**Kick-off: harvester head for thinning**

Our thinning contractors want a harvester head for light carriers. It hangs from the crane, grips a standing tree, fells it, strips the limbs, measures the stem and cuts it to length. We plan 60 a year.

**What it must do**
- Fell trees up to 380 mm across at the cut; feed and delimb stems from 70 to 280 mm.
- Handle 300 kg of tree. The crane lifts 800 kg at working reach, so the head, with whatever turns it on the crane, may weigh 500 kg.
- Pull the stem with 13 kN at full pressure, and feed at 3 m/s when it runs free.
- Measure a 4 m log to within 20 mm.
- Stay within 1,250 mm wide when fully open, to pass between standing trees.
- Keep the saw chain under 40 m/s and stop the links of a broken chain (ISO 11837).
- Keep hold of the tree when the emergency stop cuts the current.

**What it connects to**
- Crane link: 73 mm wide, 25 mm pin. The crane's own valve controls rotation.
- Oil: 210 bar, 150 l/min, G 3/4 pressure and return, separate drain.
- Electricity: 24 V, 20 A, and CAN.

**Conditions**
It works 1,500 hours a year in snow, bark and sand. Drivers grease it daily and change chains in the forest. Worn pivots must be renewable without replacing the structure.

**Cost and shop**
Works cost should be no more than €24,000, including bought parts. We are a steel fabrication shop with two welders. Our plate store keeps inch thicknesses, and our lathe takes shafts up to 400 mm long.

## Design

Three loads shape this head: 13 kN of feed pull, a limb that stops the stem dead against a knife, and 300 kg of tree on the crane. I take 13.6 kN, all that the rollers can pull, on the fixed knife and 9 kN on one moving knife, since the closed knives already drag on the stem.

**Pull against speed**

A stroke head, which grips and pushes in turn, needs no feed motors, but it stops at every stroke and cannot hold 3 m/s. I choose two driven rollers on swinging arms. Tracks would grip more gently, but add mass and wearing parts.

A 315 cm³ orbital wheel motor gives about 930 Nm at 210 bar. On rollers 290 mm over their teeth, two of them would pull 12.8 kN at the tooth tips and 13.1 kN once the teeth sink in 3 mm, and 2 bar lost on the way would take that under 13 kN. Each roller is therefore 280 mm over its teeth, which gives 13.3 kN at the tips and 2 × 930 / 0.137 = 13.6 kN with the teeth sunk in. A 250 cm³ motor would pull only 11 kN. A 400 cm³ one would turn at 178 rpm on 71 l/min, or 2.5 m/s. With 71 l/min each, the 315s run at 225 rpm and feed at 3.2 m/s before leakage. They carry the rollers on their own bearings and need no gearbox.

The roller must also grip. A 50/30 cylinder pulls 26 kN at 210 bar and presses each roller on with about 10 kN, on thick and thin stems alike. The full 13.6 kN then needs a friction coefficient of 0.68, hence five toothed rings in wear steel. Six holes in the roller's disc let bark and snow fall through.

**Closing the arms without getting wider**

Fully open, the arms measure 1,106 mm over their guards. That leaves 72 mm a side. A 60 mm barrel with 18 mm ports standing outward would already use 78 mm, so cylinders outside the arms lose. I cross them under the deck: each is anchored on one side and pulls the arm or knife of the other.

A tie rod makes both roller arms close together and keeps the stem central. It costs less than a flow divider and cannot drift. Its bushes are the hardest-worked pivots. If one cylinder's whole pull, 29 kN at the 230 bar relief, passes through the rod with the arms shut, it carries 29 × 105 / 58 = 52 kN, or 109 MPa on a 25 × 19 mm bush.

Two front knives close to a 55 mm stem and two middle knives to 165 mm. The front pair is staggered by 82.5 mm so that the blades pass. The far middle knife is the near one turned round, so one set of drawings serves both.

**Where the limb's blow goes**

With 9 kN at a front blade's tip, the spine's weakest section, 56 × 25.4 mm just above the heel, sees about 360 MPa in bending and 170 MPa in torsion, 470 MPa together. S355 would yield; 450 HB wear steel, good for about 1,200 MPa, does not under a single blow. The heel's weld ends at this section, though, so its fatigue life under repeated blows has to be worked out before release. The same blow puts 3.6 kNm on the front pin. Between plates 165 mm apart this becomes 22 kN × 91 mm = 2.0 kNm, or 475 MPa in a 35 mm pin. The front pins are therefore hardened 42CrMo4, which yields at about 750 MPa.

The fixed knife is pushed back against the front plate. Two webs under the deck carry that thrust to the centre plate, against which the roller arms push. The centre plate is 15.9 mm thick: 6.8 kN at a pin, 164 mm from the web's corner, gives about 140 MPa. The rest of the frame is S355 plate, mostly 6 to 13 mm. Wear steel goes only where wood rubs or stress demands it, which serves the cost aim.

A middle knife and a roller arm share one main pin through three cross plates. It is 540 mm long, beyond our lathe, so I use hardened, ground bar with a separate dowelled head. The other pins are turned in one piece. All main pivots run in pressed, tempered sleeves that can be renewed.

**Standing up and lying down**

Two 40 mm cylinders beside the valves tilt the head through 113°. One in the middle would take the valves' room. Their lever is never under 46 mm, so at 175 bar they give 2 × 22 kN × 0.046 m = 2.0 kNm. That holds 440 kg at 0.47 m from the pivot. When a tree falls, the tilt valve floats and the tree takes the head down with it.

A bought 4.5 t vane rotator fits the crane's pin and link. A fitted M24 bolt crosses its 59 mm shaft.

**The cut**

The bar swings 68° from a pivot beside the bed. The chain reaches 625 mm from that pivot, and the far side of a 425 mm stem lies at 621 mm, so 425 mm is the limit. A 10 cm³ motor limited to 80 l/min turns at 8,000 rpm. With 13 chain links of 20.5 mm a turn, that is 36 m/s. Without the limiter, the carrier's full flow would nearly double it. A 25 mm guard stands behind the sprocket and a post catches the chain's loose end. Over the bar's nose, only the deck closes the saw box.

Counting roller turns would be the cheapest length measurement, but driven rollers slip. A separate 110 mm toothed wheel is pressed on by a small cylinder and gives 128 counts a turn, 2.7 mm each.

**Oil and wires**

Eight valves stand on one milled aluminium block under the hood. The knives' and arms' valves close at rest and a counterbalance valve holds the tilt, so a power cut leaves the grip closed, until oil leaks past the spools. Twelve coils at most draw 13 A. Pressure, return, drain and one cable come down in a wrapped bundle to a tower behind the hood, with slack for tilt and rotation.

**Building and servicing it**

At 60 a year I avoid castings and their patterns. Plates, in our store's inch thicknesses, are laser cut and bent, blades rolled, and hubs turned. The frame is welded in a jig and its pivots are then bored in line, because welding would pull finished bores out of line.

The link and tilt cylinders go on while the deck is bare, then the oil pump, module, valves and saw motor. The middle knives' cylinders follow, then the front knives from below. Each side then gets its middle knife, roller arm and main pin. The fixed knife, saw bar, hood and rotator come last. The hood is held by three screws and the saw hatch by four; the chain comes off through the hatch's window.

**Check against the brief**

- Felling 380 mm: met; 425 mm at most.
- Stems of 70 to 280 mm: the closing range is met; delimbing quality is to be tested. Below 165 mm only the front and fixed knives follow the stem closely, and on the thickest stems a small gap remains beside the fixed knife.
- 300 kg of tree: 2.9 kN along the stem, against the rollers' 13 kN; holding a leaning tree is to be tested.
- Mass 500 kg: to be tested. The design mass is 440 kg, but my sum of the pieces is nearer 472 kg without the missing seat valves, so the first head must be weighed; above 500 kg, plate has to come off. With 300 kg of tree, 472 kg comes to 772 kg, under the crane's 800 kg.
- Pull 13 kN: to be tested. It comes to 13.3 kN at the tooth tips and 2 × 930 / 0.137 = 13.6 kN with the teeth sunk in, which allows 9 bar of loss on the way; the loss at full pull is to be measured. Frozen bark may not give the grip; that is to be tested.
- Feed 3 m/s: to be tested. It comes to 3.2 m/s, less leakage, which may take 7%, and not together with full pull.
- Length within 20 mm: to be tested; one count is 2.7 mm.
- Width 1,250 mm: met at 1,106 mm.
- Chain under 40 m/s: met at 36 m/s. Stopping a broken chain: to be tested.
- Holding the tree without current: not met, since a creeping grip can drop the tree. Before release the closing lines of knives and arms need seat valves that shut without current, the arms' ones beyond the branch to the measuring wheel, whose reducing valve leaks to the drain. Their room under the hood and more outputs on the control module have to be worked out, and creep is to be tested. The model lacks these seat valves and outputs.
- Crane link, oil and electrical supply: met; 142 l/min and under 14 A, or under 18 A with a 15 W seat valve coil for each of the six cylinders.
- Renewable pivots: met. Grease is their only seal, so they depend on daily greasing; their life at 1,500 hours a year is to be tested.
- Greasing and chain changes in the forest: to be tested. The greased pivots have nipples, and a socket reaches the bar's screws through the hatch.
- €24,000: not costed, so still open; bought parts, plate and shop hours have to be priced before release. Plate weldments, shared middle-knife drawings, direct motors and sparing use of wear steel serve it.

design.py (build123d, millimetres) builds the pieces and their assembly, and ends with product, the parts list, where each made piece names the folder of its shop programs. Its other words: bodies: what moves as one, the first standing still; joins: how the copies of a body hold; joints: a tree, each at 0 in the pose drawn; loops: pins that close a linkage; couples: gears, screws, belts and cables; cables: drawn only; order: each copy with the way it comes from, and how far; show: about six seconds of the product at work; stands: false if it is held, hung or bolted down; mounted: what a wall, door or bench holds; bends: pressed aside as the other moves; yearly: how many are made in a year; spec: the ratings, loads, sizes and flows of such a product; drives: what moves each axis; tools: tool points with their payload. Part 1 of 4:

FILE: design.py
"""Single-grip harvester head: four moving knives, a fixed knife, two feed rollers and a chain saw."""
import math
from collections import defaultdict
from functools import cache

from build123d import *


# ---------------------------------------------------------------- sizes
# x runs along the stem to the fixed knife, y across, z up. Outlines are (a, b) or (a, b, corner radius).
LOWEST = 188.2  # the knives' tips, the lowest point, above the zero of the sizes below
T3, T5, T6, T8, T10, T13, T16, T19, T25, T51 = 3.04, 4.76, 6.35, 7.94, 9.53, 12.7, 15.88, 19.05, 25.4, 50.8  # stock plate
LEAD, EDGE_BREAK = 0.8, 0.3  # lead-in chamfer; off the cut edges of the large plates
DRIVER_HOLE = 13  # lets a straight driver through to a screw behind a plate
PLAY, PRESS, SLIP = 0.1, 0.08, 0.4  # off a running pin, on a pressed sleeve, round a welded hub
CLOSURE = 0.06  # a sleeve is bored so much larger, and closes to its size when it is pressed in
PITCH = {3: 0.5, 4: 0.7, 5: 0.8, 6: 1, 8: 1.25, 10: 1.5, 12: 1.75, 16: 2, 20: 2.5, 24: 3}
SINK = {5: 11.2, 8: 17.9, 10: 22.4}  # heads of ISO 10642 screws
G14, G12, G34 = (13.16, 1.337), (20.96, 1.814), (26.44, 1.814)  # ISO 228 ports: diameter, pitch
# DIN 471 circlips: groove, its width, thickness, width at the back, lugs' height and width, plier holes, gap
CLIPS = {20: (19, 1.3, 1.2, 2.6, 4, 4, 2, 3.6)}
CLIP_LAND = 4.5  # from the start of a groove to the pin's end

# frame
HALF, FRONT, DECK = 230, 330.5, 700
INNER, NOSE, UNDER = HALF - T10, FRONT + T13, DECK - T6
LUG_X = (178 - T13, -1.3 - T16, -345.2 - T16)  # rear faces of the three cross plates; the two thick ones take the rollers' thrust
LUG_FACE, CENTRE_FACE = LUG_X[0] + T13, LUG_X[1] + T16
LUG_SEAT = 680  # where the side plates rest in the cross plates
VEE, VEE_ANGLE = 514, 23  # the stem's bed
KEEL_SEAT, EDGE_VEE = VEE + T10 / math.cos(math.radians(VEE_ANGLE)), VEE - 1  # the cross plates stand back by the keel strips; the fixed knife's edge stands proud
WEB_Y, WEB_FOOT, CHANNEL = 136.7 - T10, (622, 634), (20, 122, 622)  # the two webs under the deck, and the hoses' way between them
TILT = (25, 726)
TILT_BASE, TILT_Y, TILT_LUG_Y, TILT_BASE_LUG_Y = (-424, 748), 167, 190, 141
FRONT_PIN, MAIN_PIN, ARM_ANCHOR = (154, 585), (284, 549), (150, 645)
BUFFER, SHELF_TOP = (-92, 263), 716
TOWER_TOP, TOWER_KNEE, TOWER_FOOT, TOWER_LIP, TOWER_HALF = 947.1, -402, -537, -322, 140
BULKHEAD, HOOD_SCREWS, TILT_HOSE_HOLES, TILT_HOSE_HOLE = (-358, -18), [(-338, -80), (-338, 80)], [(-371, -78), (-371, 78)], 30
BULKHEAD_PORTS, DRAIN_PORT, TOWER_SOCKET = [(-352, BULKHEAD[1] + s * 28) for s in (-1, 1)], (-378, BULKHEAD[1]), (-366, 46)  # room for a socket wrench round each
HOOD_BOLT, SENSOR_BOLT = (0, 680), (166, 650)
FIXED_BOLTS = [(s * y, z) for y, z in ((48, 552), (122, 508), (174, 514)) for s in (-1, 1)]
FIXED_HALF, FIXED_LENGTH, FIXED_BEND, BEVEL_ANGLE, LAND = 136, 79, 30, 30, 0.8
JIG_HOLE, SIDE_JIG, LUG_JIG = 6.6, [(x, SHELF_TOP - T8 / 2) for x in (-205, -115, -25)], [(y, 548) for y in (-90, 0, 90)]  # for boring and the welding jig
WALL_JIG, DECK_JIG = [(-170, 570), (170, 640)], [(x, 0) for x in (-290, -50, 200)]  # hold these plates on the mill; behind the saw cover and under the hood
# The chain oil is drawn from the corner that is lowest whether the head lies or stands, and the tank breathes at the opposite one
TANK_HALF, TANK_FLOOR, FILLER, PUMP, BREATHER = 118, 590, (-448, -52), (-425, 10), (-380, -15)
PICK_UP, DIP_TUBE, LEVEL_GLASS, TANK_DRAIN = (-463, 600), (9.525, 1.5, 30), (-390, 646), (-440, 60)

# pins: shank, head, across its flats, collar, cap
BIG, SMALL = (35, 50, 36, 72, 48), (25, 38, 26, 56, 38)
HEAD_HIGH, CAP_HIGH, AXLE_CAP, GREASE_WAY = 8, 6, 27, (24, 20)
SHAFT_BAR, BAR_LEAD, DOWELS, DOWEL = 34.925, 0.5, [(0, -12.3), (0, 12.3)], (5, 16, 11)  # the main pins' bar; their heads' dowels, and how deep these sit
HUB_OD, HUB_ID, SLEEVE_OD, SLEEVE_LONG = 63.5, 38.1, 42, 30

# front knives, about their own pin, as they lie on the stem
FRONT_RANGE, FRONT_STAGGER = (-32, 50), 82.5  # from a gap of 430 down to a stem of 55
FRONT_NIPPLE = 10  # from the hub's middle: a grease gun clears the spine, and the hole opens across the shoulder of the sleeve's seat
FRONT_HUB_X, FRONT_HUB_LONG, FRONT_SPINE_X, FRONT_BLADE_WIDE, FRONT_RAM_X = (248, 178.5), 82, 265, 78, 303
FRONT_ARC, FRONT_R, FRONT_SPAN, FRONT_LEVER = (182, -182), 185, (169, 262), (82, 258)
HEEL_WAY, HEEL_LONG, HEEL_WIDE = 50, 28, 63  # the blade's heel turns in toward the fixed knife
# middle knives; the far one is the near one turned round
MID_RANGE, MID_X, MID_HUB_LONG, MID_PLATE, MID_RAM_X = (-44.5, 21), 82, 164, 74, 35  # from a gap of 580 down to a stem of 165
MID_ARC, MID_R, MID_SPAN, MID_LEVER, MID_BLADE = (314, -121), 215, (207, 272), (79, -58), (-89, -2)
BRIDGE_HIGH = 88
# roller arms, with the roller's axis upright
ARM_X, ARM_POSE, ARM_RANGE, ARM_HUB_LONG, ARM_HALF, ARM_END, ARM_RAM_X = (CENTRE_FACE + LUG_X[2]) / 2, 19, (-27, 32), 326, 98, 143, 120.5  # down to a stem of 52
TIE_GAP, TIE_EYE, TIE_BORE, SYNC_ANGLE = 19.8, 27, 32, 62.5  # at this angle of its upper lever the arms keep within a quarter of a degree
FAR_ARM_RANGE = (ARM_RANGE[0] - 0.3, ARM_RANGE[1] + 0.3)  # the tie rod moves the far arm
ARM_LEVER, SYNC_LEVER, SHIELD_BOLT, MOTOR_U, MOTOR_SEAT, PLATE_OUT, PLATE_HALF = (-31, -101), 75, (-58, 2), -36, -165, -172, 160
GUARD, GUARD_R = [(-224, -290), (-227, -160), (-218, -81), (-195, -30)], 10
MOTOR_PILOT, MOTOR_CIRCLE, MOTOR_FLANGE, MOTOR_PORT = 125, 160, 18, (24, 52, 55)  # orbital wheel motor
ROLLER_D, ROLLER_ROOT, SHELL_OD, SHELL_TOP, SHELL_HIGH, RINGS, RING_PITCH, TEETH = 280, 258, 236, -8, 80, 5, 16, 28
TAPER_D, TAPER_TOP, TAPER_LONG, TAPER, ROLLER_HUB_OD, KEY = 45, -76, 59, 0.1, 80, (12, 8, 45)  # 1:10 taper, DIN 6885 key
# tilt link, upright, about the tilt pin
LINK_POSE, TILT_RANGE, LINK_Y, LINK_TOP, LINK_SPAN, ROTATOR_U = 8, (-12, 101), 219.5, 356, (-222, -46), -130
CRANK, PAD_W, LINK_BUFFER = (-72, 54), 48, (-104, 175, 293)  # the crank keeps a lever of 45 or more over the whole tilt
ADAPTER, ADAPTER_BOLTS, ADAPTER_OD, ADAPTER_HIGH, SHAFT_D, CROSS_BOLT = 160, 112, 86, 70, 59, 46
CROSS_HOLE, CROSS_SEAT, CROSS_FLATS = 25, 46, 78  # for a DIN 610 fitted bolt M24, and its spot faces
# hood, inside
HOOD_HALF, HOOD_FOOT, HOOD_EAVE, HOOD_TOP, HOOD_FLAT, HOOD_R = 135, 701, 908, 944, 99, 6
HOOD_NOSE = [(181, HOOD_TOP), (278, 888), (NOSE + 0.1, 759), (NOSE + 0.1, 653)]
# saw
SAW_X, SAW, SAW_HOME, SAW_SWING = -470, (-385, 420), 22, 68
SAW_CORNER, SAW_SHOULDER, SAW_HEEL, SAW_TOE = (-523, 467), (-238, 652), (-504, 338), (-380, 314)
ROOF_TIP, STRAP_X, STRAP_KNEE, STRAP_HEAD = (-335, -HALF, 714), (-410, -355), (-446, 490), (-420, 579)
SAW_CRANK, SAW_ANCHOR, SAW_RAM_X, SAW_MOTOR_BOLTS, HOME_SENSOR = (72, 145), (-205, 618), -449.5, (55, 20), (125, 36.5)
SHOT_GUARD, GUARD_POSTS, CATCHER = (62, 88, 88, 220), (185, 220), (-412, 338)
COVER_BLOCK, BLOCK_FIXING, BLOCK_TAP = (-348, 548), (-11, 9), (11, -9)
SAW_RIM, HATCH_END, BOX_MOUTH, HATCH_WINDOW = 92, 178, -52, 104  # across and along the parked bar; the chain comes off through the window
RIM_END = 90  # over the bar's nose the deck alone closes the saw box
SWING_BEARING, THRUST, BAR_NOSE, SPROCKET_R, NOSE_R, BAR_THICK, BAR_BOLTS = (60, 90, 13), 2.5, 592, 38, 26, 6, (85, 135)
SAW_PIN, PAWL, PAWL_ROOM, PAD_END, OIL_WAY = 20, (115, 18), (92, 128), 162, 4
# measuring wheel
WHEEL_PIVOT, WHEEL, WHEEL_LEVER, WHEEL_ANCHOR, WHEEL_RANGE = (-113, 594), (-183, 555), (-150, 660), (-313, 653), (-21, 22)  # 23 below a thick stem's top, 17 above a thin one's
WHEEL_D, WHEEL_TEETH, WHEEL_ARM_Y, WHEEL_HUB_HALF, WHEEL_SENSOR = 110, 24, 19, 37, (39, 35)
# valves and control module
BLOCK_X, BLOCK_LONG, BLOCK_WIDE, BLOCK_HIGH, STATIONS, STATION_PITCH = 66, 466, 100, 63, 8, 47
MOTOR_STATIONS, MOTOR_PITCH = 3, 74  # the rearmost, NG10: near feed motor, far feed motor, saw motor
GALLERY_Y, GALLERY_Z, GALLERY_D, PORT_Z, BLOCK_SCREWS, SPOT_FACE = 26, 21, 24.5, 47, (-150, 0, 170), (40, 1)
NG6_SCREWS = [(-15.5, -21.5), (-16.25, 19), (16.25, 19), (15.5, -21.5)]  # ISO 4401-03
NG6_PORT, NG6_WORK, NG6_FEED, CROSS_DRILL = 7.5, 8.75, 10.4, 8
NG10_SCREWS = [(a * 23, b * 27) for a in (-1, 1) for b in (-1, 1)]  # ISO 4401-05
NG10_PORT, NG10_P, NG10_WORK, NG10_T, MOTOR_DRILL, MOTOR_OUTLETS = 11.2, -16.7, (-1.6, 10.3), (9.5, 23.8), 13, {-1: 2, 1: -6}
SLANT_SPOT, SLANT_STEP = 4.5, 1  # a slanted way starts on a flat floor so far down its port, and is so much narrower
MODULE, MODULE_SIZE, MODULE_WALL, MODULE_FEET, BOARD, BOARD_HOLES, BOARD_Z = (-301, 0), (186, 104, 30), 8, 102, (166, 84), (78, 37), 10
BOARD_R, BOARD_THICK, PLUG_X, ACCUMULATORS, WHEEL_REDUCER = 5, 1.6, 46, [(-201, 92), (-201, -92)], (-400, 80)
LINE_BAR, WORK_BAR, BAR_FEED_BAR, WHEEL_BAR = 210, 175, 50, 35  # the carrier's relief, the usual work, and two reducing valves


# ---------------------------------------------------------------- drawing aids
def polar(r, angle, about=(0, 0)):
    return about[0] + r * math.cos(math.radians(angle)), about[1] + r * math.sin(math.radians(angle))


def turn(p, angle, about=(0, 0)):
    return polar(math.hypot(*p), angle + math.degrees(math.atan2(p[1], p[0])), about)


def less(p, q):
    return p[0] - q[0], p[1] - q[1]


def heading(p, q):
    return math.degrees(math.atan2(q[1] - p[1], q[0] - p[0]))


def arc(about, r, start, end):
    """Three entries of an outline: an arc between two angles."""
    return [polar(r, start, about), ("via", *polar(r, (start + end) / 2, about)), polar(r, end, about)]


def both(half):
    """An outline that is the same on both sides, from its left half."""
    flip = lambda p: ("via", -p[1], p[2]) if p[0] == "via" else (-p[0], *p[1:])
    return half + [flip(p) for p in reversed(half) if p[0] != 0]


def pair(p):
    return [(-p[0], p[1]), p]


def outline(points):
    """A face in XY with straight sides, rounded corners and arcs."""
    flat = []
    for i, p in enumerate(points):
        if p[0] == "via" or len(p) == 2:
            flat.append(p)
            continue
        here = Vector(*p[:2])
        back, on = ((Vector(*q[:2]) - here).normalized() for q in (points[i - 1], points[(i + 1) % len(points)]))
        half = math.radians(back.get_angle(on)) / 2
        ends = [here + way * (p[2] / math.tan(half)) for way in (back, on)]
        middle = here + (back + on).normalized() * (p[2] / math.sin(half) - p[2])
        flat += [(ends[0].X, ends[0].Y), ("via", middle.X, middle.Y), (ends[1].X, ends[1].Y)]
    edges = []
    for i, p in enumerate(flat):
        q = flat[(i + 1) % len(flat)]
        if q[0] == "via":
            edges.append(Edge.make_three_point_arc(p, q[1:], flat[(i + 2) % len(flat)]))
        elif p[0] != "via" and math.dist(p, q) > 1e-6:
            edges.append(Edge.make_line(p, q))
    face = Face(Wire(edges))
    return face if face.normal_at().Z > 0 else -face


def box(x0, x1, y0, y1, r=0):
    return [(*p, r) if r else p for p in ((x0, y0), (x1, y0), (x1, y1), (x0, y1))]


def disc(d, at=(0, 0)):
    return [*arc(at, d / 2, 0, 180), ("via", *polar(d / 2, 270, at))]


def flatted(d, flats):
    """A circle with two upright flats."""
    a = math.degrees(math.acos(flats / d))
    return [*arc((0, 0), d / 2, a, 180 - a), *arc((0, 0), d / 2, 180 + a, 360 - a)]


def curved_slot(about, inner, outer, start, end):
    r, middle = (outer - inner) / 2, (outer + inner) / 2
    return [*arc(about, outer, start, end), ("via", *polar(r, end + 90, polar(middle, end, about))), *arc(about, inner, end, start), ("via", *polar(r, start - 90, polar(middle, start, about)))]


def hexagon(flats):
    return [polar(flats / math.sqrt(3), 60 * k) for k in range(6)]


def toothed(root, tip, count):
    step = 360 / count
    return [polar(d / 2, step * (k + f)) for k in range(count) for d, f in ((root, -0.3), (tip, -0.07), (tip, 0.07), (root, 0.3))]


def pad(points, thick, z=0, on=Plane.XY, mode=Mode.ADD):
    extrude(on.offset(z) * outline(points), amount=thick, dir=on.z_dir, mode=mode)


def pocket(points, deep, z=0, on=Plane.XY):
    pad(points, deep, z, on, Mode.SUBTRACT)


def spin(points, on=Plane.XY, mode=Mode.ADD, angle=360):
    """Revolves a half section of (radius, height) about the plane's normal."""
    revolve(on.location * (Plane.XZ * outline(points)), Axis(on.origin, on.z_dir), angle, mode=mode)


def rod(d, z0, z1, on=Plane.XY, mode=Mode.ADD):
    spin(box(0, d / 2, z0, z1), on, mode)


def ring(outer, inner, z0, z1, c=LEAD):
    """The half section of a ring with broken edges."""
    a, b = inner / 2, outer / 2
    return [(a + c, z0), (b - c, z0), (b, z0 + c), (b, z1 - c), (b - c, z1), (a + c, z1), (a, z1 - c), (a, z0 + c)]


def holes(d, places):
    with Locations(*places):
        Hole(d / 2)


def bores(d, places, thick):
    """Through bores with a lead-in on top."""
    for p in places:
        spin([(0, 0), (d / 2, 0), (d / 2, thick - LEAD), (d / 2 + LEAD, thick), (0, thick)], Plane((*p, 0)), Mode.SUBTRACT)


def tap_drill(d, pitch):
    return round(d - pitch, 1) if d - pitch <= 13 else round(2 * (d - pitch)) / 2


def tapped(d, deep, on, pitch=None, mouth=0, tip=140):
    """A blind thread, going in against the plane's normal, drilled three pitches deeper."""
    pitch = pitch or PITCH[d]
    core, floor = tap_drill(d, pitch) / 2, deep + 3 * pitch
    start = [(mouth / 2, 0), (d / 2, (d - mouth) / 2 * math.sqrt(3))] if mouth else [(d / 2, 0)]
    spin([(0, 0), *start, (d / 2, -deep), (core, -deep), (core, -floor), (0, -floor - core / math.tan(math.radians(tip / 2)))], on, Mode.SUBTRACT)


def sunk(d, places, thick):
    """Through holes, countersunk on top for ISO 10642 screws."""
    with Locations(*((*p, thick) for p in places)):
        CounterSinkHole(1.1 * d / 2, SINK[d] / 2, counter_sink_angle=90)


def circle_of(count, r, start=0):
    return [polar(r, start + 360 / count * k) for k in range(count)]


def drilling(at, way, d, deep, tip=118):
    spin([(0, -d / 2), (d / 2, -d / 2), (d / 2, deep), (0, deep + d / 2 / math.tan(math.radians(tip / 2)))], facing(at, way), Mode.SUBTRACT)


def groove(d, z):
    """For a DIN 471 circlip, from z up."""
    spin(box(CLIPS[d][0] / 2, d, z, z + CLIPS[d][1]), mode=Mode.SUBTRACT)


def facing(at, normal, x=None):
    return Plane(origin=at, z_dir=normal, x_dir=x)


def fold(path, thick, radius, spans, shapes={}):
    """Sheet along a path in XY, its thickness to the left, bent about Z. spans: its reach in Z at each point.
    shapes: for a leg that is no trapezium, its outline as (along the path from the leg's corner, Z)."""
    points = [Vector(*p) for p in path]
    ways = [(b - a).normalized() for a, b in zip(points, points[1:])]
    turns = [0, *(math.atan2(a.cross(b).Z, a.dot(b)) for a, b in zip(ways, ways[1:])), 0]
    radii = [radius + thick * (t > 0) for t in turns]
    backs = [r * math.tan(abs(t) / 2) for r, t in zip(radii, turns)]
    for i, way in enumerate(ways):
        left, start, end = Vector(-way.Y, way.X), backs[i], (points[i + 1] - points[i]).length - backs[i + 1]
        shape = shapes[i](start, end) if i in shapes else [(start, spans[i][0]), (end, spans[i + 1][0]), (end, spans[i + 1][1]), (start, spans[i][1])]
        pad([(p[0], -p[1], *p[2:]) for p in shape], thick, on=facing(points[i], left, way))
        if turns[i + 1]:
            at, sign = points[i] + way * end, math.copysign(1, turns[i + 1])
            section = Face(Wire.make_polygon([at + left * a + Vector(0, 0, b) for a, b in box(0, thick, *spans[i + 1])]))
            revolve(section, Axis(at + left * (sign * radii[i + 1]), (0, 0, sign)), abs(math.degrees(turns[i + 1])))


def bed(y, apex=VEE):
    """A point on the near flank of the stem's bed."""
    return -y, apex - y * math.tan(math.radians(VEE_ANGLE))


BEVEL = (T10 - LAND) / math.tan(math.radians(BEVEL_ANGLE))


# ---------------------------------------------------------------- frame
@cache
def make_side_plate():
    front, notch = FRONT, (LUG_X[0] - 0.2, LUG_X[0] + T13 + 0.2)
    with BuildPart() as p:
        pad([(front, DECK), (236, DECK, 60), (170, 741, 200), (76, 742), *arc(TILT, 45, 38, 146), (-32, 740), (-345, 740, 120), (-402, 786, 25),
             (-470, 789, 25), (-492, 746), (-567, 686), (-600, 665, 12), (-585, 625, 15), (-490, SAW_SHOULDER[1]), (-355, SAW_SHOULDER[1], 100),
             (-250, LUG_SEAT, 200), (138, LUG_SEAT, 25), (notch[0], 650), (notch[0], LUG_SEAT), (notch[1], LUG_SEAT), (notch[1], 648),
             ("via", 268, 620), (322, 548), (front, 545)], T10)
        bores(BIG[0], [TILT], T10)
        bores(SMALL[0], [TILT_BASE], T10)
        holes(JIG_HOLE, SIDE_JIG)
        holes(14, [(-522, 669)])
    return p.part


@cache
def make_front_plate():
    with BuildPart() as p:
        pad(both([(0, VEE, FIXED_BEND), (*bed(FIXED_HALF), 10), (-HALF, 484, 30), (-HALF, DECK, 3)]), T13)
        bores(BIG[0], pair(FRONT_PIN), T13)
        holes(10, FIXED_BOLTS)
        holes(12, [HOOD_BOLT])
        holes(11, [SENSOR_BOLT])
    return p.part


LUG_BED = [(0, KEEL_SEAT, 30), (*bed(76, KEEL_SEAT), 10), (-105, 504, 30)]


def cross_plate(thick, channel):
    """A plate with two ears, and two channels for the hoses; the tongue between them carries the deck."""
    pin, (tongue, _, floor) = (-MAIN_PIN[0], MAIN_PIN[1]), CHANNEL
    pad(both([*LUG_BED, (-236, 444, 30), *arc(pin, 60, 230, 150), (-250, 703, 15), (-HALF - 0.2, 703), (-HALF - 0.2, LUG_SEAT),
              (-INNER, LUG_SEAT), (-INNER, UNDER), *channel, (-tongue, floor, 15), (-tongue, UNDER)]), thick)
    bores(BIG[0], pair(MAIN_PIN) + pair(FRONT_PIN), thick)
    holes(JIG_HOLE, LUG_JIG)


@cache
def make_lug_plate():
    outer = WEB_Y + T10 + 0.2
    with BuildPart() as p:
        cross_plate(T13, [(-outer, UNDER), (-outer, CHANNEL[2])])
    return p.part


@cache
def make_centre_plate():
    with BuildPart() as p:
        cross_plate(T16, [(-CHANNEL[1], UNDER), (-CHANNEL[1], CHANNEL[2], 15)])
        bores(SMALL[0], [ARM_ANCHOR], T16)
    return p.part


@cache
def make_frame_web():  # carries the rollers' thrust from the centre plate to the fixed knife; it passes over the front knives' hubs
    low, high = WEB_FOOT
    with BuildPart() as p:
        pad([(CENTRE_FACE, UNDER), (CENTRE_FACE, low), (LUG_FACE - 4, low), (LUG_FACE + 4, high), (300, high, 40), (FRONT - 8, low), (FRONT, low), (FRONT, UNDER)], T10)
    return p.part


@cache
def make_rear_plate():
    pin = (-MAIN_PIN[0], MAIN_PIN[1])
    with BuildPart() as p:
        pad(both([*LUG_BED, (-225, 478, 30), *arc(pin, 46, 245, 100), (-INNER, 606, 12), (-INNER, UNDER)]), T16)
        bores(BIG[0], pair(MAIN_PIN), T16)
        bores(SMALL[0], pair(ARM_ANCHOR)[:1], T16)
        pocket(box(135, 200, 612, 675, 20), T16)  # hose ways
        for s in (-1, 1):
            pocket(box(s * 95, s * 205, 526, 574, 20), T16)
        holes(DRIVER_HOLE, [SAW_ANCHOR])
    return p.part


DECK_TAPS = [(MODULE[0], MODULE[1] + s * MODULE_FEET) for s in (-1, 1)]
BLOCK_FEET = [(BLOCK_X + x, 0) for x in BLOCK_SCREWS]


@cache
def make_deck():
    half = [(-INNER, TOWER_FOOT - 6), (-INNER, -30), (-TILT_LUG_Y, -30), (-TILT_LUG_Y, 88), (-INNER, 88), (-INNER, FRONT)]
    with BuildPart() as p:
        pad([(x, y) for y, x in both(half)], T6)
        for s in (-1, 1):
            pocket(box(-170, 305, s * 54, s * (WEB_Y - 5), 15), T6)
            pocket(box(-320, -228, s * 113, s * 133, 8), T6)
        holes(11, BLOCK_FEET)
        holes(6, DECK_TAPS)
        holes(JIG_HOLE, DECK_JIG)
        holes(23, [FILLER, BREATHER])
        holes(DIP_TUBE[0] + SLIP, [PUMP])
        holes(12.5, ACCUMULATORS)
    return p.part


@cache
def make_deck_rib():  # carries the tilt cylinder's lug to the saw wall and the rear plate
    with BuildPart() as p:
        pad([(SAW_X, UNDER), (SAW_X, UNDER - 28), (LUG_X[2] - 22, UNDER - 28), (LUG_X[2] - 10, UNDER - 19), (LUG_X[2], UNDER - 19), (LUG_X[2], UNDER)], T10)
    return p.part


@cache
def make_tank_boss():
    with BuildPart() as p:
        pad(disc(42), T10)
        holes(G12[0], [(0, 0)])
    return p.part


@cache
def make_keel_strip():  # the stem slides on it
    inner = [(LUG_X[2], 14), (-296, 14), (-276, 24), (-104, 24), (-84, 14), (-4, 14), (20, 46), (143, 46), (LUG_X[0], 20), (LUG_FACE, 20)]  # round the wheel and the knives' cylinders
    outer = [(LUG_FACE, 62), (LUG_X[0], 74), (-48, 74), (-98, 45), (-265, 45), (-313, 68), (LUG_X[2], 68)]  # round the shut rollers
    with BuildPart() as p:
        pad(inner + outer, T10)
    return p.part


DIP_KNEE = (0, -25)
DIP_END = less(PICK_UP, (PUMP[0], DECK))
DIP_BEND = -90 - heading(DIP_KNEE, DIP_END)
DIP_BACK = DIP_TUBE[2] * math.tan(math.radians(DIP_BEND / 2))


@cache
def make_dip_tube():  # leads from the pump to the tank's lowest corner
    d, wall, r = DIP_TUBE
    with BuildPart() as p:
        with BuildLine(Plane.XZ) as way:
            FilletPolyline((0, 0), DIP_KNEE, DIP_END, radius=r)
        with BuildSketch() as section:
            Circle(d / 2)
            Circle(d / 2 - wall, mode=Mode.SUBTRACT)
        sweep(section.sketch, path=way.line)
    return p.part


@cache
def make_oil_trough():  # the chain oil tank, closed by deck, saw wall and rear plate
    with BuildPart() as p:
        fold([(-TANK_HALF, UNDER), (-TANK_HALF, TANK_FLOOR), (TANK_HALF, TANK_FLOOR), (TANK_HALF, UNDER)], T3, HOOD_R, [(0, LUG_X[2] - SAW_X)] * 4)
        rod(23, -1, T3 + 1, facing((TANK_HALF, LEVEL_GLASS[1], LEVEL_GLASS[0] - SAW_X), (-1, 0, 0)), Mode.SUBTRACT)
        rod(23, -1, T3 + 1, facing((TANK_DRAIN[1], TANK_FLOOR, TANK_DRAIN[0] - SAW_X), (0, 1, 0)), Mode.SUBTRACT)
    return p.part


@cache
def make_tilt_lug():
    top, foot = DECK - TILT[1], UNDER - TILT[1]
    with BuildPart() as p:
        pad([*arc((0, 0), 40, 20, 160), (-54, top), (-54, foot), (62, foot), (62, top)], T10)
        bores(BIG[0], [(0, 0)], T10)
    return p.part


@cache
def make_anchor_lug():
    foot = TILT_BASE[1] - DECK
    with BuildPart() as p:
        pad([*arc((0, 0), 26, 5, 175), (-28, -foot), (28, -foot)], T10)
        bores(SMALL[0], [(0, 0)], T10)
    return p.part


@cache
def make_arm_lug():  # it reaches the side plate, on the line of its cylinder's pull
    side, top = INNER - ARM_ANCHOR[0], UNDER - ARM_ANCHOR[1]
    with BuildPart() as p:
        pad([*arc((0, 0), 26, 180, 315), (side, LUG_SEAT - ARM_ANCHOR[1]), (side, top), (-26, top)], T10)
        bores(SMALL[0], [(0, 0)], T10)
    return p.part


@cache
def make_wheel_lug():
    with BuildPart() as p:
        pad([*arc((0, 0), 20, 180, 360), (20, UNDER - WHEEL_PIVOT[1]), (-22, UNDER - WHEEL_PIVOT[1])], T10)
        bores(SMALL[0], [(0, 0)], T10)
    return p.part


@cache
def make_wheel_anchor():
    with BuildPart() as p:
        pad([*arc((0, 0), 16, 180, 360), (22, UNDER - WHEEL_ANCHOR[1]), (-22, UNDER - WHEEL_ANCHOR[1])], T13)
        holes(12, [(0, 0)])
    return p.part


@cache
def make_big_collar():
    with BuildPart() as p:
        pad(flatted(BIG[3], BIG[2] + 24), T8)
        pocket(flatted(BIG[1] + 1, BIG[2] + 0.6), T8)
    return p.part


@cache
def make_tilt_collar():
    with BuildPart() as p:
        pad(disc(64), T8)
        pocket(flatted(BIG[1] + 1, BIG[2] + 0.6), T8)
    return p.part


@cache
def make_small_collar():
    with BuildPart() as p:
        pad(flatted(SMALL[3], SMALL[2] + 20), T8)
        pocket(flatted(SMALL[1] + 1, SMALL[2] + 0.6), T8)
    return p.part


@cache
def make_buffer_shelf():
    with BuildPart() as p:
        pad([(LUG_X[1], 0), (LUG_X[1], 30), (-60, 68, 30), (-140, 68, 30), (-215, 12, 8), (-215, 0)], T8)
        holes(11, [(BUFFER[0], BUFFER[1] - HALF)])
    return p.part


TOWER_PATH = [(TOWER_FOOT, DECK), (TOWER_KNEE, TOWER_TOP), (TOWER_LIP, TOWER_TOP)]


@cache
def make_tower_cheek():
    with BuildPart() as p:
        pad([(TOWER_FOOT - 7, DECK), (-462, DECK), (-456, 779, 10), (-418, 781), (-343, 970, 10), (-398, 970, 12)], T10)
    return p.part


@cache
def make_tower_rib():
    with BuildPart() as p:
        pad([(-486, 791), (-458, 791), (-368, 958, 6), (-396, 958, 6)], T5)
    return p.part


@cache
def make_tower_back():
    wide = INNER - T10
    lip = lambda a, b: [(a, -wide), (a + 3, -wide), (a + 3, -TOWER_HALF), (b, -TOWER_HALF, 10), (b, TOWER_HALF, 10), (a + 3, TOWER_HALF), (a + 3, wide), (a, wide)]
    top, slope = facing((0, TOWER_TOP, 0), (0, 1, 0), (1, 0, 0)), heading(*TOWER_PATH[:2])
    over = (FILLER[0] - TOWER_FOOT + T6 / 2) / math.cos(math.radians(slope))
    with BuildPart() as p:
        fold(TOWER_PATH, T6, 15, [(-wide, wide)] * 3, {1: lip})
        for d, places in ((11, HOOD_SCREWS), (27, BULKHEAD_PORTS), (13.5, [DRAIN_PORT]), (20, [TOWER_SOCKET]), (TILT_HOSE_HOLE, TILT_HOSE_HOLES)):
            for x, y in places:
                pocket(disc(d, (x, y)), T6, on=top)
        pocket(box(over - 45, over + 45, FILLER[1] - 25, FILLER[1] + 25, 20), T6, on=facing(TOWER_PATH[0], polar(1, slope + 90), polar(1, slope)))  # over the chain oil filler
    return p.part


@cache
def make_hose_ear():
    top = TOWER_TOP + T6
    with BuildPart() as p:
        pad([(-396, top), (-362, top), (-385, 1022, 15), (-512, 1040, 6), (-470, 992, 20)], T8)
    return p.part


@cache
def make_hood_ledge():
    with BuildPart() as p:
        pad(box(-128, 128, 636, 651, 3), T6)
    return p.part


@cache
def make_knife_base():
    with BuildPart() as p:
        pad(both([(0, VEE, FIXED_BEND), (*bed(FIXED_HALF), 10), (-208, 480, 20), (-205, 538, 15), (-108, 542, 20), (-68, 576, 20)]), T10)
        holes(11, FIXED_BOLTS)
    return p.part


@cache
def make_fixed_blade():
    with BuildPart() as p:
        fold(both([bed(FIXED_HALF - 2, EDGE_VEE), (0, EDGE_VEE)]), T10, FIXED_BEND, [(0, FIXED_LENGTH)] * 3)
        end = p.faces().sort_by(Axis.Z)[-1]
        edges = end.edges()
        upper = edges.filter_by(GeomType.CIRCLE).sort_by(SortBy.RADIUS)[-1:] + ShapeList(e for e in edges if e.length > 50).sort_by(Axis.Y)[-2:]
        chamfer(upper, T10 - LAND, BEVEL, reference=end)
    return p.part


# ---------------------------------------------------------------- pins, sleeves and spacers
UNDERCUT = (0.6, 0.3, 2.5)  # DIN 509 E: radius, depth, width


def headed(d, head, high):
    """The top of a pin's half section, from the shank over the undercut to the middle of its head."""
    r, (corner, deep, wide) = d / 2, UNDERCUT
    return [(r, -wide), (r - deep, deep / math.tan(math.radians(15)) - wide), (r - deep, 0, corner), (head / 2, 0), (head / 2, high - LEAD), (head / 2 - LEAD, high), (0, high)]


def pin(size, long):
    """A hardened pin. Its head has two flats and a thread for a puller; its far end is tapped."""
    r, head = (size[0] - PLAY) / 2, size[1] / 2
    with BuildPart() as p:
        spin([(0, -long), (r - 1, -long), (r, 1 - long), *headed(2 * r, size[1], HEAD_HIGH)])
        for s in (-1, 1):
            pocket(box(s * size[2] / 2, s * (head + 1), -head, head), HEAD_HIGH)
        tapped(10, 18, facing((0, 0, -long), (0, 0, -1)), mouth=12)
        tapped(8, 8, Plane.XY.offset(HEAD_HIGH), 1)
    return p.part


END_PLAY, FRAME_PLAY, KNIFE_PLAY = 0.5, 0.5, 0.6  # a pin's float in a fork, across the welded frame, and across a middle knife's plates and bridge
PIN_LONG = {"Front pin": NOSE - LUG_X[1] + FRAME_PLAY, "Main pin": LUG_FACE - LUG_X[2] + FRAME_PLAY, "Tilt pin": HALF - TILT_LUG_Y + END_PLAY,
            "Knife rod pin": 2 * MID_PLATE + KNIFE_PLAY, "Arm rod pin": ARM_END + T10 - (ARM_HALF - T10) + END_PLAY, "Tie pin": 2 * T10 + TIE_GAP + END_PLAY,
            "Anchor pin": HALF - TILT_BASE_LUG_Y + END_PLAY, "Wheel pin": 2 * (WHEEL_HUB_HALF + 0.5 + T10) + END_PLAY}


@cache
def make_front_pin():
    return pin(BIG, PIN_LONG["Front pin"])


@cache
def make_main_pin():  # one length of ground, hardened bar carries a middle knife and a roller arm; too long to turn, it has a separate head
    r, long = SHAFT_BAR / 2, PIN_LONG["Main pin"]
    with BuildPart() as p:
        spin([(0, -long), (r - BAR_LEAD, -long), (r, BAR_LEAD - long), (r, 0), (0, 0)])
        tapped(10, 18, facing((0, 0, -long), (0, 0, -1)), tip=118)
        tapped(8, 15, Plane.XY, tip=118)
        for q in DOWELS:
            drilling((*q, 0), (0, 0, -1), DOWEL[0], DOWEL[2] + 1)
    return p.part


@cache
def make_pin_head():  # two dowels keep the main pin from turning under it
    with BuildPart() as p:
        pad(flatted(BIG[1], BIG[2]), T10)
        sunk(8, [(0, 0)], T10)
        for q in DOWELS:
            drilling((*q, 0), (0, 0, 1), DOWEL[0] + 0.1, DOWEL[1] - DOWEL[2] + 0.5)
    return p.part


@cache
def make_tilt_pin():
    with BuildPart() as p:
        add(pin(BIG, PIN_LONG["Tilt pin"]))
        rod(4, -GREASE_WAY[0], 0, mode=Mode.SUBTRACT)  # grease way
        rod(4, 0, BIG[0] / 2, facing((0, 0, -GREASE_WAY[1]), (0, 1, 0)), Mode.SUBTRACT)
    return p.part


@cache
def make_knife_rod_pin():
    return pin(SMALL, PIN_LONG["Knife rod pin"])


@cache
def make_arm_rod_pin():
    return pin(SMALL, PIN_LONG["Arm rod pin"])


@cache
def make_anchor_pin():
    return pin(SMALL, PIN_LONG["Anchor pin"])


@cache
def make_wheel_pin():
    return pin(SMALL, PIN_LONG["Wheel pin"])


KNIFE_CRANK_HEAD, KNIFE_CRANK_LONG = (32, 2.5), T25 + 25


@cache
def make_knife_crank_pin():  # pressed into a front knife's spine
    r, seat, long = (SMALL[0] - PLAY) / 2, (SMALL[0] + PRESS) / 2, KNIFE_CRANK_LONG
    with BuildPart() as p:
        spin([(0, -long), (r - 1, -long), (r, 1 - long), (r, -T25), (seat, -T25), *headed(2 * seat, *KNIFE_CRANK_HEAD)])
        tapped(10, 18, facing((0, 0, -long), (0, 0, -1)), mouth=12)
    return p.part


@cache
def make_tie_pin():
    return pin(SMALL, PIN_LONG["Tie pin"])


def cap(d, thick=CAP_HIGH):
    """A washer, countersunk for ISO 10642 M10."""
    with BuildPart() as p:
        spin([(5.5, 0), (d / 2, 0), (d / 2, thick - LEAD), (d / 2 - LEAD, thick), (11.2, thick), (5.5, thick - 5.7)])
    return p.part


@cache
def make_big_cap():
    return cap(BIG[4])


@cache
def make_small_cap():
    return cap(SMALL[4])


@cache
def make_axle_cap():
    return cap(AXLE_CAP)


def bush(outer, inner, long):
    with BuildPart() as p:
        spin(ring(outer, inner, 0, long))
    return p.part


@cache
def make_sleeve():
    return bush(SLEEVE_OD + PRESS, BIG[0] + CLOSURE, SLEEVE_LONG)


@cache
def make_link_sleeve():
    return bush(SLEEVE_OD + PRESS, BIG[0] + CLOSURE, T19)


@cache
def make_tie_sleeve():
    with BuildPart() as p:
        add(bush(TIE_BORE + PRESS, SMALL[0] + CLOSURE, T19))
        rod(4, 0, TIE_BORE, facing((0, 0, T19 / 2), (1, 0, 0)), Mode.SUBTRACT)
    return p.part


SPACER_LONG = {"plain": 26, "rod": 70, "tilt": 36}  # each is welded to the plate behind it


@cache
def make_plain_spacer():
    return bush(50, BIG[0] + 0.5, SPACER_LONG["plain"])


@cache
def make_rod_spacer():
    return bush(34, SMALL[0] + 0.5, SPACER_LONG["rod"])


@cache
def make_tilt_spacer():
    return bush(34, SMALL[0] + 0.5, SPACER_LONG["tilt"])


def hub(long, nipple=0):
    """A tube with a sleeve's seat at each end; grease fills the room between them."""
    r, a, b, h = HUB_OD / 2, HUB_ID / 2, SLEEVE_OD / 2, long / 2
    half = [(a, h - SLEEVE_LONG), (b, h - SLEEVE_LONG), (b, h - LEAD), (b + LEAD, h), (r - LEAD, h), (r, h - LEAD)]
    with BuildPart() as p:
        spin(half + [(x, -z) for x, z in reversed(half)])
        rod(8, 0, r, facing((0, 0, nipple), (1, 0, 0)), Mode.SUBTRACT)
    return p.part


# ---------------------------------------------------------------- knives
@cache
def make_front_hub():
    return hub(FRONT_HUB_LONG, FRONT_NIPPLE)


def on_heel(up, out=T10):
    return turn((up, out), HEEL_WAY, polar(FRONT_R, FRONT_SPAN[0], FRONT_ARC))


@cache
def make_front_spine():
    heel, tip = FRONT_SPAN
    with BuildPart() as p:
        pad([*arc((0, 0), 44, 0, 180), (-46, -200), ("via", *polar(FRONT_R + 34, 224, FRONT_ARC)), polar(FRONT_R + T10 + 11, tip, FRONT_ARC),
             *arc(FRONT_ARC, FRONT_R + T10, tip, heel), on_heel(0), (*on_heel(80), 30)], T25)
        holes(HUB_OD + SLIP, [(0, 0)])
        bores(SMALL[0], [polar(*FRONT_LEVER)], T25)
    return p.part


@cache
def make_front_heel():  # narrower than the blade, it swings up behind the front plate
    with BuildPart() as p:
        pad(box(-HEEL_LONG / 2, HEEL_LONG / 2, 0, HEEL_WIDE), T10)
        end = p.faces().sort_by(Axis.Y)[-1]
        chamfer(end.edges().sort_by(Axis.Z)[-1], T10 - LAND, BEVEL, reference=end)
    return p.part


@cache
def make_front_blade():
    r, w = FRONT_R, FRONT_BLADE_WIDE
    with BuildPart() as p:
        spin([(r, 0), (r + T10, 0), (r + T10, w - BEVEL), (r + LAND, w), (r, w)], angle=FRONT_SPAN[1] - FRONT_SPAN[0])
    return p.part


@cache
def make_middle_hub():
    return hub(MID_HUB_LONG)


BRIDGE_FOOT, BRIDGE_WAY = polar(MID_R, MID_SPAN[0], MID_ARC), MID_SPAN[0] - 90


def on_bridge(up, out=T10):
    return turn((up, out), BRIDGE_WAY, BRIDGE_FOOT)


@cache
def make_middle_spine():
    heel, tip = MID_SPAN
    with BuildPart() as p:
        pad([*arc((0, 0), 44, 55, 203), (34, -191), ("via", 152, -324), polar(MID_R + T10 + 12, tip, MID_ARC), *arc(MID_ARC, MID_R + T10, tip, heel),
             on_bridge(0, 0), *arc(MID_LEVER, 32, -12, 50)], T13)
        holes(HUB_OD + SLIP, [(0, 0)])
        bores(SMALL[0], [MID_LEVER], T13)
    return p.part


@cache
def make_middle_cheek():
    with BuildPart() as p:
        pad([*arc((0, 0), 44, 55, 195), (-16, -95, 20), (68, -174), (104, -192, 10), (122, -178, 10), *arc(MID_LEVER, 36, -5, 50)], T13)
        holes(HUB_OD + SLIP, [(0, 0)])
        bores(SMALL[0], [MID_LEVER], T13)
    return p.part


@cache
def make_middle_blade():  # its second edge cuts when the stem is fed back
    r, w = MID_R, MID_BLADE[1] - MID_BLADE[0]
    with BuildPart() as p:
        spin([(r, 0), (r + LAND, 0), (r + T10, BEVEL), (r + T10, w - BEVEL), (r + LAND, w), (r, w)], angle=MID_SPAN[1] - MID_SPAN[0])
    return p.part


@cache
def make_middle_bridge():
    inner = MID_PLATE - T13
    with BuildPart() as p:
        pad([(0, -inner), (BRIDGE_HIGH, -inner), (BRIDGE_HIGH, inner), (30, inner), (30, MID_BLADE[1], 26), (0, MID_BLADE[1])], T10)
    return p.part


# ---------------------------------------------------------------- roller arms and rollers
PLATE_UNDER = MOTOR_SEAT - T13
SYNC_LOW, SYNC_HIGH = (0, -SYNC_LEVER), polar(SYNC_LEVER, SYNC_ANGLE)
WING_SEAM = (PLATE_OUT, (GUARD[0][1] + MOTOR_SEAT) / 2)  # the middle of the corner weld between a cheek and its wing


@cache
def make_arm_hub():
    return hub(ARM_HUB_LONG)


def cheek(top, sync):
    with BuildPart() as p:
        pad([*top, (-80, 22, 40), GUARD[3], (*GUARD[2], GUARD_R), (*GUARD[1], GUARD_R), GUARD[0], (PLATE_OUT, GUARD[0][1]), (PLATE_OUT, MOTOR_SEAT),
             (-112, MOTOR_SEAT), (-112, MOTOR_SEAT + 20, 5), (-74, MOTOR_SEAT + 20, 5), (-74, MOTOR_SEAT), (18, MOTOR_SEAT)], T10)
        holes(HUB_OD + SLIP, [(0, 0)])
        bores(SMALL[0], [ARM_LEVER, sync], T10)
        holes(10, [SHIELD_BOLT])
    return p.part


@cache
def make_arm_cheek():
    return cheek(arc((0, 0), 44, -8, 108), SYNC_LOW)


@cache
def make_arm_ear_cheek():  # its ear takes the tie rod
    return cheek([polar(44, -8), *arc(SYNC_HIGH, TIE_EYE + 4, -10, 140), polar(44, 125)], SYNC_HIGH)


@cache
def make_tie_lever():  # with the cheek, it makes a fork for the tie rod
    with BuildPart() as p:
        pad([*arc((0, 0), 44, -20, 200), *arc(SYNC_LOW, TIE_EYE, 200, 340)], T10)
        holes(HUB_OD + SLIP, [(0, 0)])
        bores(SMALL[0], [SYNC_LOW], T10)
    return p.part


@cache
def make_arm_end_plate():
    with BuildPart() as p:
        pad([*arc((0, 0), 44, -8, 170), (-72, MOTOR_SEAT), (12, MOTOR_SEAT)], T10)
        holes(HUB_OD + SLIP, [(0, 0)])
        bores(SMALL[0], [ARM_LEVER], T10)
    return p.part


MOTOR_BOLTS = [polar(MOTOR_CIRCLE / 2, 45 + 90 * k) for k in range(4)]


@cache
def make_motor_plate():
    with BuildPart() as p:
        pad(both([(-PLATE_HALF + 6, PLATE_OUT - MOTOR_U), (-PLATE_HALF, -60), (-PLATE_HALF, 50, 10), (-70, 88, 20)]), T13)
        bores(MOTOR_PILOT, [(0, 0)], T13)
        holes(12, MOTOR_BOLTS)
    return p.part


@cache
def make_arm_guard():
    with BuildPart() as p:
        fold(GUARD, T5, GUARD_R, [(-ARM_HALF, ARM_HALF)] * 4)
    return p.part


@cache
def make_arm_wing():
    with BuildPart() as p:
        pad(box(0, PLATE_HALF - 6 - ARM_HALF, 0, PLATE_UNDER - GUARD[0][1]), T8)
    return p.part


@cache
def make_arm_sole():
    edge, wing = GUARD[0][0] - T5 - MOTOR_U, PLATE_OUT - MOTOR_U
    half = [(-88, wing + 4), (-PLATE_HALF + 6, wing + T8), (-PLATE_HALF + 6, wing - 8, 12), (-ARM_HALF - 6, edge, 25)]
    with BuildPart() as p:
        pad([*both(half), ("via", 0, -158)], T10)
    return p.part


@cache
def make_arm_shield():
    with BuildPart() as p:
        pad([(-40, 28, 8), (-168, 28, 45), (GUARD[3][0] - 7, GUARD[3][1]), (GUARD[2][0] - 5, GUARD[2][1]), (-226, -124, 10), (-60, -120, 28), (-60, -40)], T5)
        holes(11, [SHIELD_BOLT])
    return p.part


def arm_point(p, side, angle=0):
    """Where a point of the near (-1) or far (1) arm lies, as y and z."""
    y, z = turn(p, ARM_POSE + angle, (-MAIN_PIN[0], MAIN_PIN[1]))
    return -side * y, z


SYNC_ENDS = arm_point(SYNC_LOW, -1), arm_point(SYNC_HIGH, 1)
TIE_LONG = math.dist(*SYNC_ENDS)
TIE_NIPPLES = [((0, 0), 250), ((TIE_LONG, 0), 0)]


@cache
def make_tie_rod():  # makes the two arms close together
    with BuildPart() as p:
        pad([*arc((0, 0), TIE_EYE, 35, 325), *arc((TIE_LONG, 0), TIE_EYE, -145, 145)], T19)
        bores(TIE_BORE, [at for at, _ in TIE_NIPPLES], T19)
        for at, angle in TIE_NIPPLES:
            rod(8, 0, TIE_EYE + 1, facing((*at, T19 / 2), polar(1, angle)), Mode.SUBTRACT)
    return p.part


@cache
def make_roller_shell():
    with BuildPart() as p:
        spin(box(SHELL_OD / 2 - T5, SHELL_OD / 2, 0, SHELL_HIGH))
    return p.part


@cache
def make_roller_ring():
    with BuildPart() as p:
        pad(toothed(ROLLER_ROOT, ROLLER_D, TEETH), T8)
        holes(SHELL_OD + SLIP, [(0, 0)])
    return p.part


@cache
def make_roller_disc():
    with BuildPart() as p:
        pad(disc(SHELL_OD - 2 * T5 - SLIP), T10)
        holes(ROLLER_HUB_OD + SLIP, [(0, 0)])
        holes(36, [polar(78, 60 * k) for k in range(6)])  # bark and snow fall through
    return p.part


KEY_FLOOR = 17.5


@cache
def make_roller_hub():
    r, small, big = ROLLER_HUB_OD / 2, (TAPER_D - TAPER * TAPER_LONG) / 2, TAPER_D / 2
    with BuildPart() as p:
        spin([(small, 0), (r - LEAD, 0), (r, LEAD), (r, TAPER_LONG - LEAD), (r - LEAD, TAPER_LONG), (big + LEAD, TAPER_LONG), (big - TAPER * LEAD / 2, TAPER_LONG - LEAD)])
        pocket(box(0, KEY_FLOOR + KEY[1] + 0.3, -KEY[0] / 2, KEY[0] / 2), TAPER_LONG)
    return p.part


@cache
def make_roller_washer():
    with BuildPart() as p:
        pad(disc(100), T8)
        holes(31, [(0, 0)])
    return p.part


# ---------------------------------------------------------------- tilt link, adapter and hood
CRANK_BOSS, CRANK_COLLAR, CRANK_JOURNAL, STUD_SIZE = (56, 14), (44, 3), 32.8, (30, 22)
LINK_INNER = LINK_Y - T19


@cache
def make_link_leg():
    rear, front = LINK_SPAN
    with BuildPart() as p:
        pad([*arc((0, 0), 38, 255, 395), (-2, 70), ("via", -64, 175), (-78, 262), (-92, 310), ("via", -66, 320), (front, 337), (front, LINK_TOP, 6),
             (rear, LINK_TOP, 14), (rear + 2, 297), ("via", -199, 197), (-166, 108), (-178, PAD_W + T10), (-178, PAD_W), (-116, PAD_W - 6), (-84, 2)], T19)
        bores(SLEEVE_OD, [(0, 0)], T19)
        bores(BIG[0], [CRANK], T19)
    return p.part


ADAPTER_HOLES = [(a * ADAPTER_BOLTS / 2, b * ADAPTER_BOLTS / 2) for a in (-1, 1) for b in (-1, 1)]


@cache
def make_link_top():
    with BuildPart() as p:
        pad(box(LINK_SPAN[0] - ROTATOR_U, LINK_SPAN[1] - ROTATOR_U, -LINK_INNER, LINK_INNER), T19)
        holes(70, [(0, 0)])
        holes(16, ADAPTER_HOLES)
    return p.part


@cache
def make_link_pad():
    with BuildPart() as p:
        pad([(-176, 0), (CRANK[0] - 18, 0), (CRANK[0] - 18, 20, 30), (-100, 64, 15), (-160, 70, 25)], T10)
    return p.part


@cache
def make_crank_boss():
    return bush(CRANK_BOSS[0], BIG[0], CRANK_BOSS[1])


STUD_SEAT = CRANK_BOSS[1] + T19


@cache
def make_link_stud():  # the tilt cylinder's crank pin, pressed through boss and leg
    r, seat, (collar, wide), (d, out) = (BIG[0] - PLAY) / 2, (BIG[0] + PRESS) / 2, CRANK_COLLAR, STUD_SIZE
    end, tip = -wide - CRANK_JOURNAL, STUD_SEAT + out
    with BuildPart() as p:
        spin([(0, end), (r - 1, end), (r, end + 1), (r, -wide, 0.4), (collar / 2, -wide), (collar / 2, 0), (seat, 0, 0.4), (seat, STUD_SEAT), (d / 2, STUD_SEAT + 4),
              (d / 2, tip - 2), (d / 2 - 2, tip), (0, tip)])
        tapped(10, 18, facing((0, 0, end), (0, 0, -1)), mouth=12)
    return p.part


@cache
def make_buffer_lug():
    reach, top = LINK_INNER - LINK_BUFFER[1], LINK_TOP - T19 - LINK_BUFFER[2]
    with BuildPart() as p:
        pad([(reach, -45), (reach, top), (-45, top), (-22, -24, 20)], T10)
        holes(9, [(0, 0)])
    return p.part


@cache
def make_adapter_flange():
    with BuildPart() as p:
        pad(box(-ADAPTER / 2, ADAPTER / 2, -ADAPTER / 2, ADAPTER / 2, 16), T16)
        holes(62, [(0, 0)])
        holes(17.5, ADAPTER_HOLES)
    return p.part

@cache
def make_adapter_sleeve():
    with BuildPart() as p:
        spin(ring(ADAPTER_OD, SHAFT_D, 0, ADAPTER_HIGH))
        for s in (-1, 1):
            on = facing((0, 0, CROSS_BOLT), (s, 0, 0))
            rod(CROSS_HOLE, 0, ADAPTER_OD, on, Mode.SUBTRACT)
            rod(CROSS_SEAT, CROSS_FLATS / 2, ADAPTER_OD, on, Mode.SUBTRACT)
    return p.part


def nose_at(z):
    """How far forward the hood's sloping top reaches at a height."""
    (x0, z0), (x1, z1) = HOOD_NOSE[:2]
    return x0 + (x1 - x0) * (z - z0) / (z1 - z0)


@cache
def make_hood_shell():
    half = [(-HOOD_HALF, HOOD_FOOT), (-HOOD_HALF, HOOD_EAVE), (-HOOD_FLAT, HOOD_TOP)]
    eave, ridge, high = (-412, nose_at(HOOD_EAVE) - 4), (-394, HOOD_NOSE[0][0]), HOOD_EAVE - HOOD_FOOT
    side = lambda top: [(0, -384), (90, -384, 10), (90, -450), (140, -450), (top, eave[0]), (top, eave[1]), *((z - HOOD_FOOT, x - 0.3) for x, z in HOOD_NOSE[1:3]), (0, NOSE - 0.2)]
    step, edge = (v + 15 for v in TILT_HOSE_HOLES[1])
    near, far = BULKHEAD[1] - 48, TOWER_SOCKET[1] + 18
    notch = [(-edge, ridge[0]), (-edge, step), (near, step), (near, TOWER_LIP - 6), (far, TOWER_LIP - 6), (far, step), (edge, step), (edge, ridge[0])]
    roof = lambda a, b: [(a, ridge[0]), *((HOOD_FLAT + y, x) for y, x in notch), (b, ridge[0]), (b, ridge[1]), (a, ridge[1])]
    with BuildPart() as p:
        fold(both(half), T3, HOOD_R, [eave, eave, ridge, ridge, eave, eave], {0: lambda a, b: side(b), 2: roof, 4: lambda a, b: [(high - q[0], *q[1:]) for q in side(high - a)]})
        for x, y in HOOD_SCREWS:
            rod(11, 0, T3, facing((y, HOOD_TOP, x), (0, 1, 0)), Mode.SUBTRACT)
    return p.part


@cache
def make_hood_nose():
    wide, taper = HOOD_HALF + T3, (HOOD_TOP - HOOD_EAVE) / (HOOD_TOP - HOOD_NOSE[1][1]) * math.dist(*HOOD_NOSE[:2])
    crown = lambda a, b: [(a, -HOOD_FLAT + 2), (taper, -HOOD_HALF + 2), (taper + 6, -wide), (b, -wide), (b, wide), (taper + 6, wide), (taper, HOOD_HALF - 2), (a, HOOD_FLAT - 2)]
    lip = lambda a, b: [(a, -wide), (b - 16, -wide), (b, 14 - wide), (b, wide - 14), (b - 16, wide), (a, wide)]
    with BuildPart() as p:
        fold(HOOD_NOSE, T3, HOOD_R, [(-wide, wide)] * 4, {0: crown, 2: lip})
        rod(13.5, -1, T3 + 1, facing((HOOD_NOSE[3][0], HOOD_BOLT[1], 0), (1, 0, 0)), Mode.SUBTRACT)
    return p.part


@cache
def make_hood_nut():
    with BuildPart() as p:
        pad(box(-12, 12, -12, 12, 2), T13)
        holes(10, [(0, 0)])
    return p.part


# ---------------------------------------------------------------- saw
WALL_BACK = SAW_X - T13
SAW_BOLTS = [polar(SAW_MOTOR_BOLTS[0], SAW_MOTOR_BOLTS[1] + a, SAW) for a in (0, 180)]
GUARD_BOLTS = [polar(sum(SHOT_GUARD[:2]) / 2, a, SAW) for a in GUARD_POSTS]
BLOCK_HOLES = [turn(q, 0, COVER_BLOCK) for q in (BLOCK_FIXING, BLOCK_TAP)]
SPIGOT_D, SAW_PILOT, SPINDLE_FLANGE, SPINDLE_BORE = 72, 50, (80, 2), 30
BEARING_LANDS, HOLDER_R, BEARING_NIP = (68, 82), 58, 0.08  # the swing bearing stands so far proud of its seats, and two rings clamp it
SPINDLE_SCREWS, CLAMP_SCREWS = circle_of(8, 22.5), circle_of(8, 51, 33)
PAD_AT = THRUST + T16  # depths behind the wall
BAR_AT = PAD_AT + T13
CHAIN_AT = BAR_AT + BAR_THICK / 2
BEARING_SEAT = SWING_BEARING[2] - BEARING_NIP


@cache
def make_saw_wall():
    r, a, b = SAW_CRANK[0], SAW_CRANK[1] - SAW_SWING - 1, SAW_CRANK[1] + 1
    with BuildPart() as p:
        pad([SAW_CORNER, SAW_HEEL, SAW_TOE, (-325, 345, 30), (-235, 450, 40), (0, VEE + 26, 40), (INNER, 460, 10), (INNER, UNDER), (-INNER, UNDER),
             (-INNER, SAW_SHOULDER[1]), SAW_SHOULDER], T13)
        pocket(curved_slot(SAW, r - 12, r + 12, a, b), T13)
        holes(SPIGOT_D + SLIP, [SAW])
        holes(DRIVER_HOLE, pair(MAIN_PIN)[:1])
        holes(JIG_HOLE, WALL_JIG)
        holes(25, [(-489, 432)])
        holes(16, [SAW_ANCHOR])
        holes(12, [polar(*HOME_SENSOR, SAW)])
        holes(10, SAW_BOLTS + BLOCK_HOLES[:1])
    return p.part


ROOF_FOOT = Vector(SAW_X, *SAW_CORNER)
ROOF_RISE = (Vector(SAW_X, *SAW_SHOULDER) - ROOF_FOOT).normalized()
ROOF = facing(ROOF_FOOT, (Vector(ROOF_TIP) - ROOF_FOOT).cross(ROOF_RISE), ROOF_RISE)


def roof_height(x, y):
    n = ROOF.z_dir
    return ROOF_FOOT.Z - (n.X * (x - ROOF_FOOT.X) + n.Y * (y - ROOF_FOOT.Y)) / n.Z


@cache
def make_saw_roof():
    corners = [(SAW_X, SAW_CORNER[0]), (SAW_X, -HALF), ROOF_TIP[:2], (STRAP_X[1], STRAP_HEAD[0] - 10), (STRAP_X[0] - 4, STRAP_HEAD[0] - 24), (SAW_X + 12, SAW_CORNER[0])]
    with BuildPart() as p:
        pad([tuple(ROOF.to_local_coords(Vector(x, y, roof_height(x, y))))[:2] for x, y in corners], T6)
    return p.part


FLOOR_WAY = heading(SAW_HEEL, SAW_TOE)


@cache
def make_saw_strap():
    foot, way = turn((98, 2.6), FLOOR_WAY, SAW_HEEL), heading(STRAP_KNEE, STRAP_HEAD)

    def reach(x):  # up to the roof
        gap = lambda s: (q := turn((s, T6), way, STRAP_KNEE))[1] - roof_height(x, q[0])
        return gap(0) / (gap(0) - gap(1))

    with BuildPart() as p:
        fold([foot, STRAP_KNEE, STRAP_HEAD], T6, 15, [STRAP_X] * 3, {1: lambda a, b: [(a, STRAP_X[0]), *((reach(x), x) for x in STRAP_X), (a, STRAP_X[1])]})
    return p.part


@cache
def make_saw_floor():
    with BuildPart() as p:
        pad([(WALL_BACK, -2), (SAW_X + 8, -2), (STRAP_X[1], 84), (STRAP_X[1], 120), (WALL_BACK, 120)], T6)
    return p.part


def by_bar(x, y):
    """A point along and across the parked bar."""
    return turn((x, y), SAW_HOME, SAW)


def rim_knee(out, z):
    """Where a line beside the parked bar reaches a height."""
    return by_bar((z - by_bar(0, out)[1]) / math.sin(math.radians(SAW_HOME)), out)


@cache
def make_saw_rim():  # closes the saw box above the chain and carries the cover
    with BuildPart() as p:
        fold([by_bar(HATCH_END - 68, SAW_RIM), rim_knee(SAW_RIM, UNDER - T8), (RIM_END, UNDER - T8)], T8, 20, [(0, T51)] * 3)
    return p.part


@cache
def make_saw_cover():  # welded to the rim, the deck and the far side plate
    with BuildPart() as p:
        pad([by_bar(HATCH_END, BOX_MOUTH), (0, VEE + 12, 40), (170, 590, 60), (INNER, 628), (INNER, UNDER), (*rim_knee(SAW_RIM + T8, UNDER), 28), by_bar(HATCH_END, SAW_RIM + T8)], T8)
    return p.part


@cache
def make_saw_hatch():
    with BuildPart() as p:
        pad([(-478, 455, 12), (-476, 345, 20), (-385, 270, 12), (-240, 420, 40), by_bar(HATCH_END - 1, BOX_MOUTH), by_bar(HATCH_END - 1, SAW_RIM + T8), (-358, 566, 20)], T10)
        holes(11, [*GUARD_BOLTS, CATCHER, BLOCK_HOLES[1]])
        holes(HATCH_WINDOW, [SAW])
        holes(28, [by_bar(x, 0) for x in BAR_BOLTS])  # a socket reaches the bar's screws
    return p.part


@cache
def make_shot_guard():  # stops the links of a broken chain behind the sprocket, wherever the bar stands; the holder's crank passes under it
    with BuildPart() as p:
        pad(curved_slot((0, 0), *SHOT_GUARD), T25)
        holes(11, [less(q, SAW) for q in GUARD_BOLTS])
    return p.part
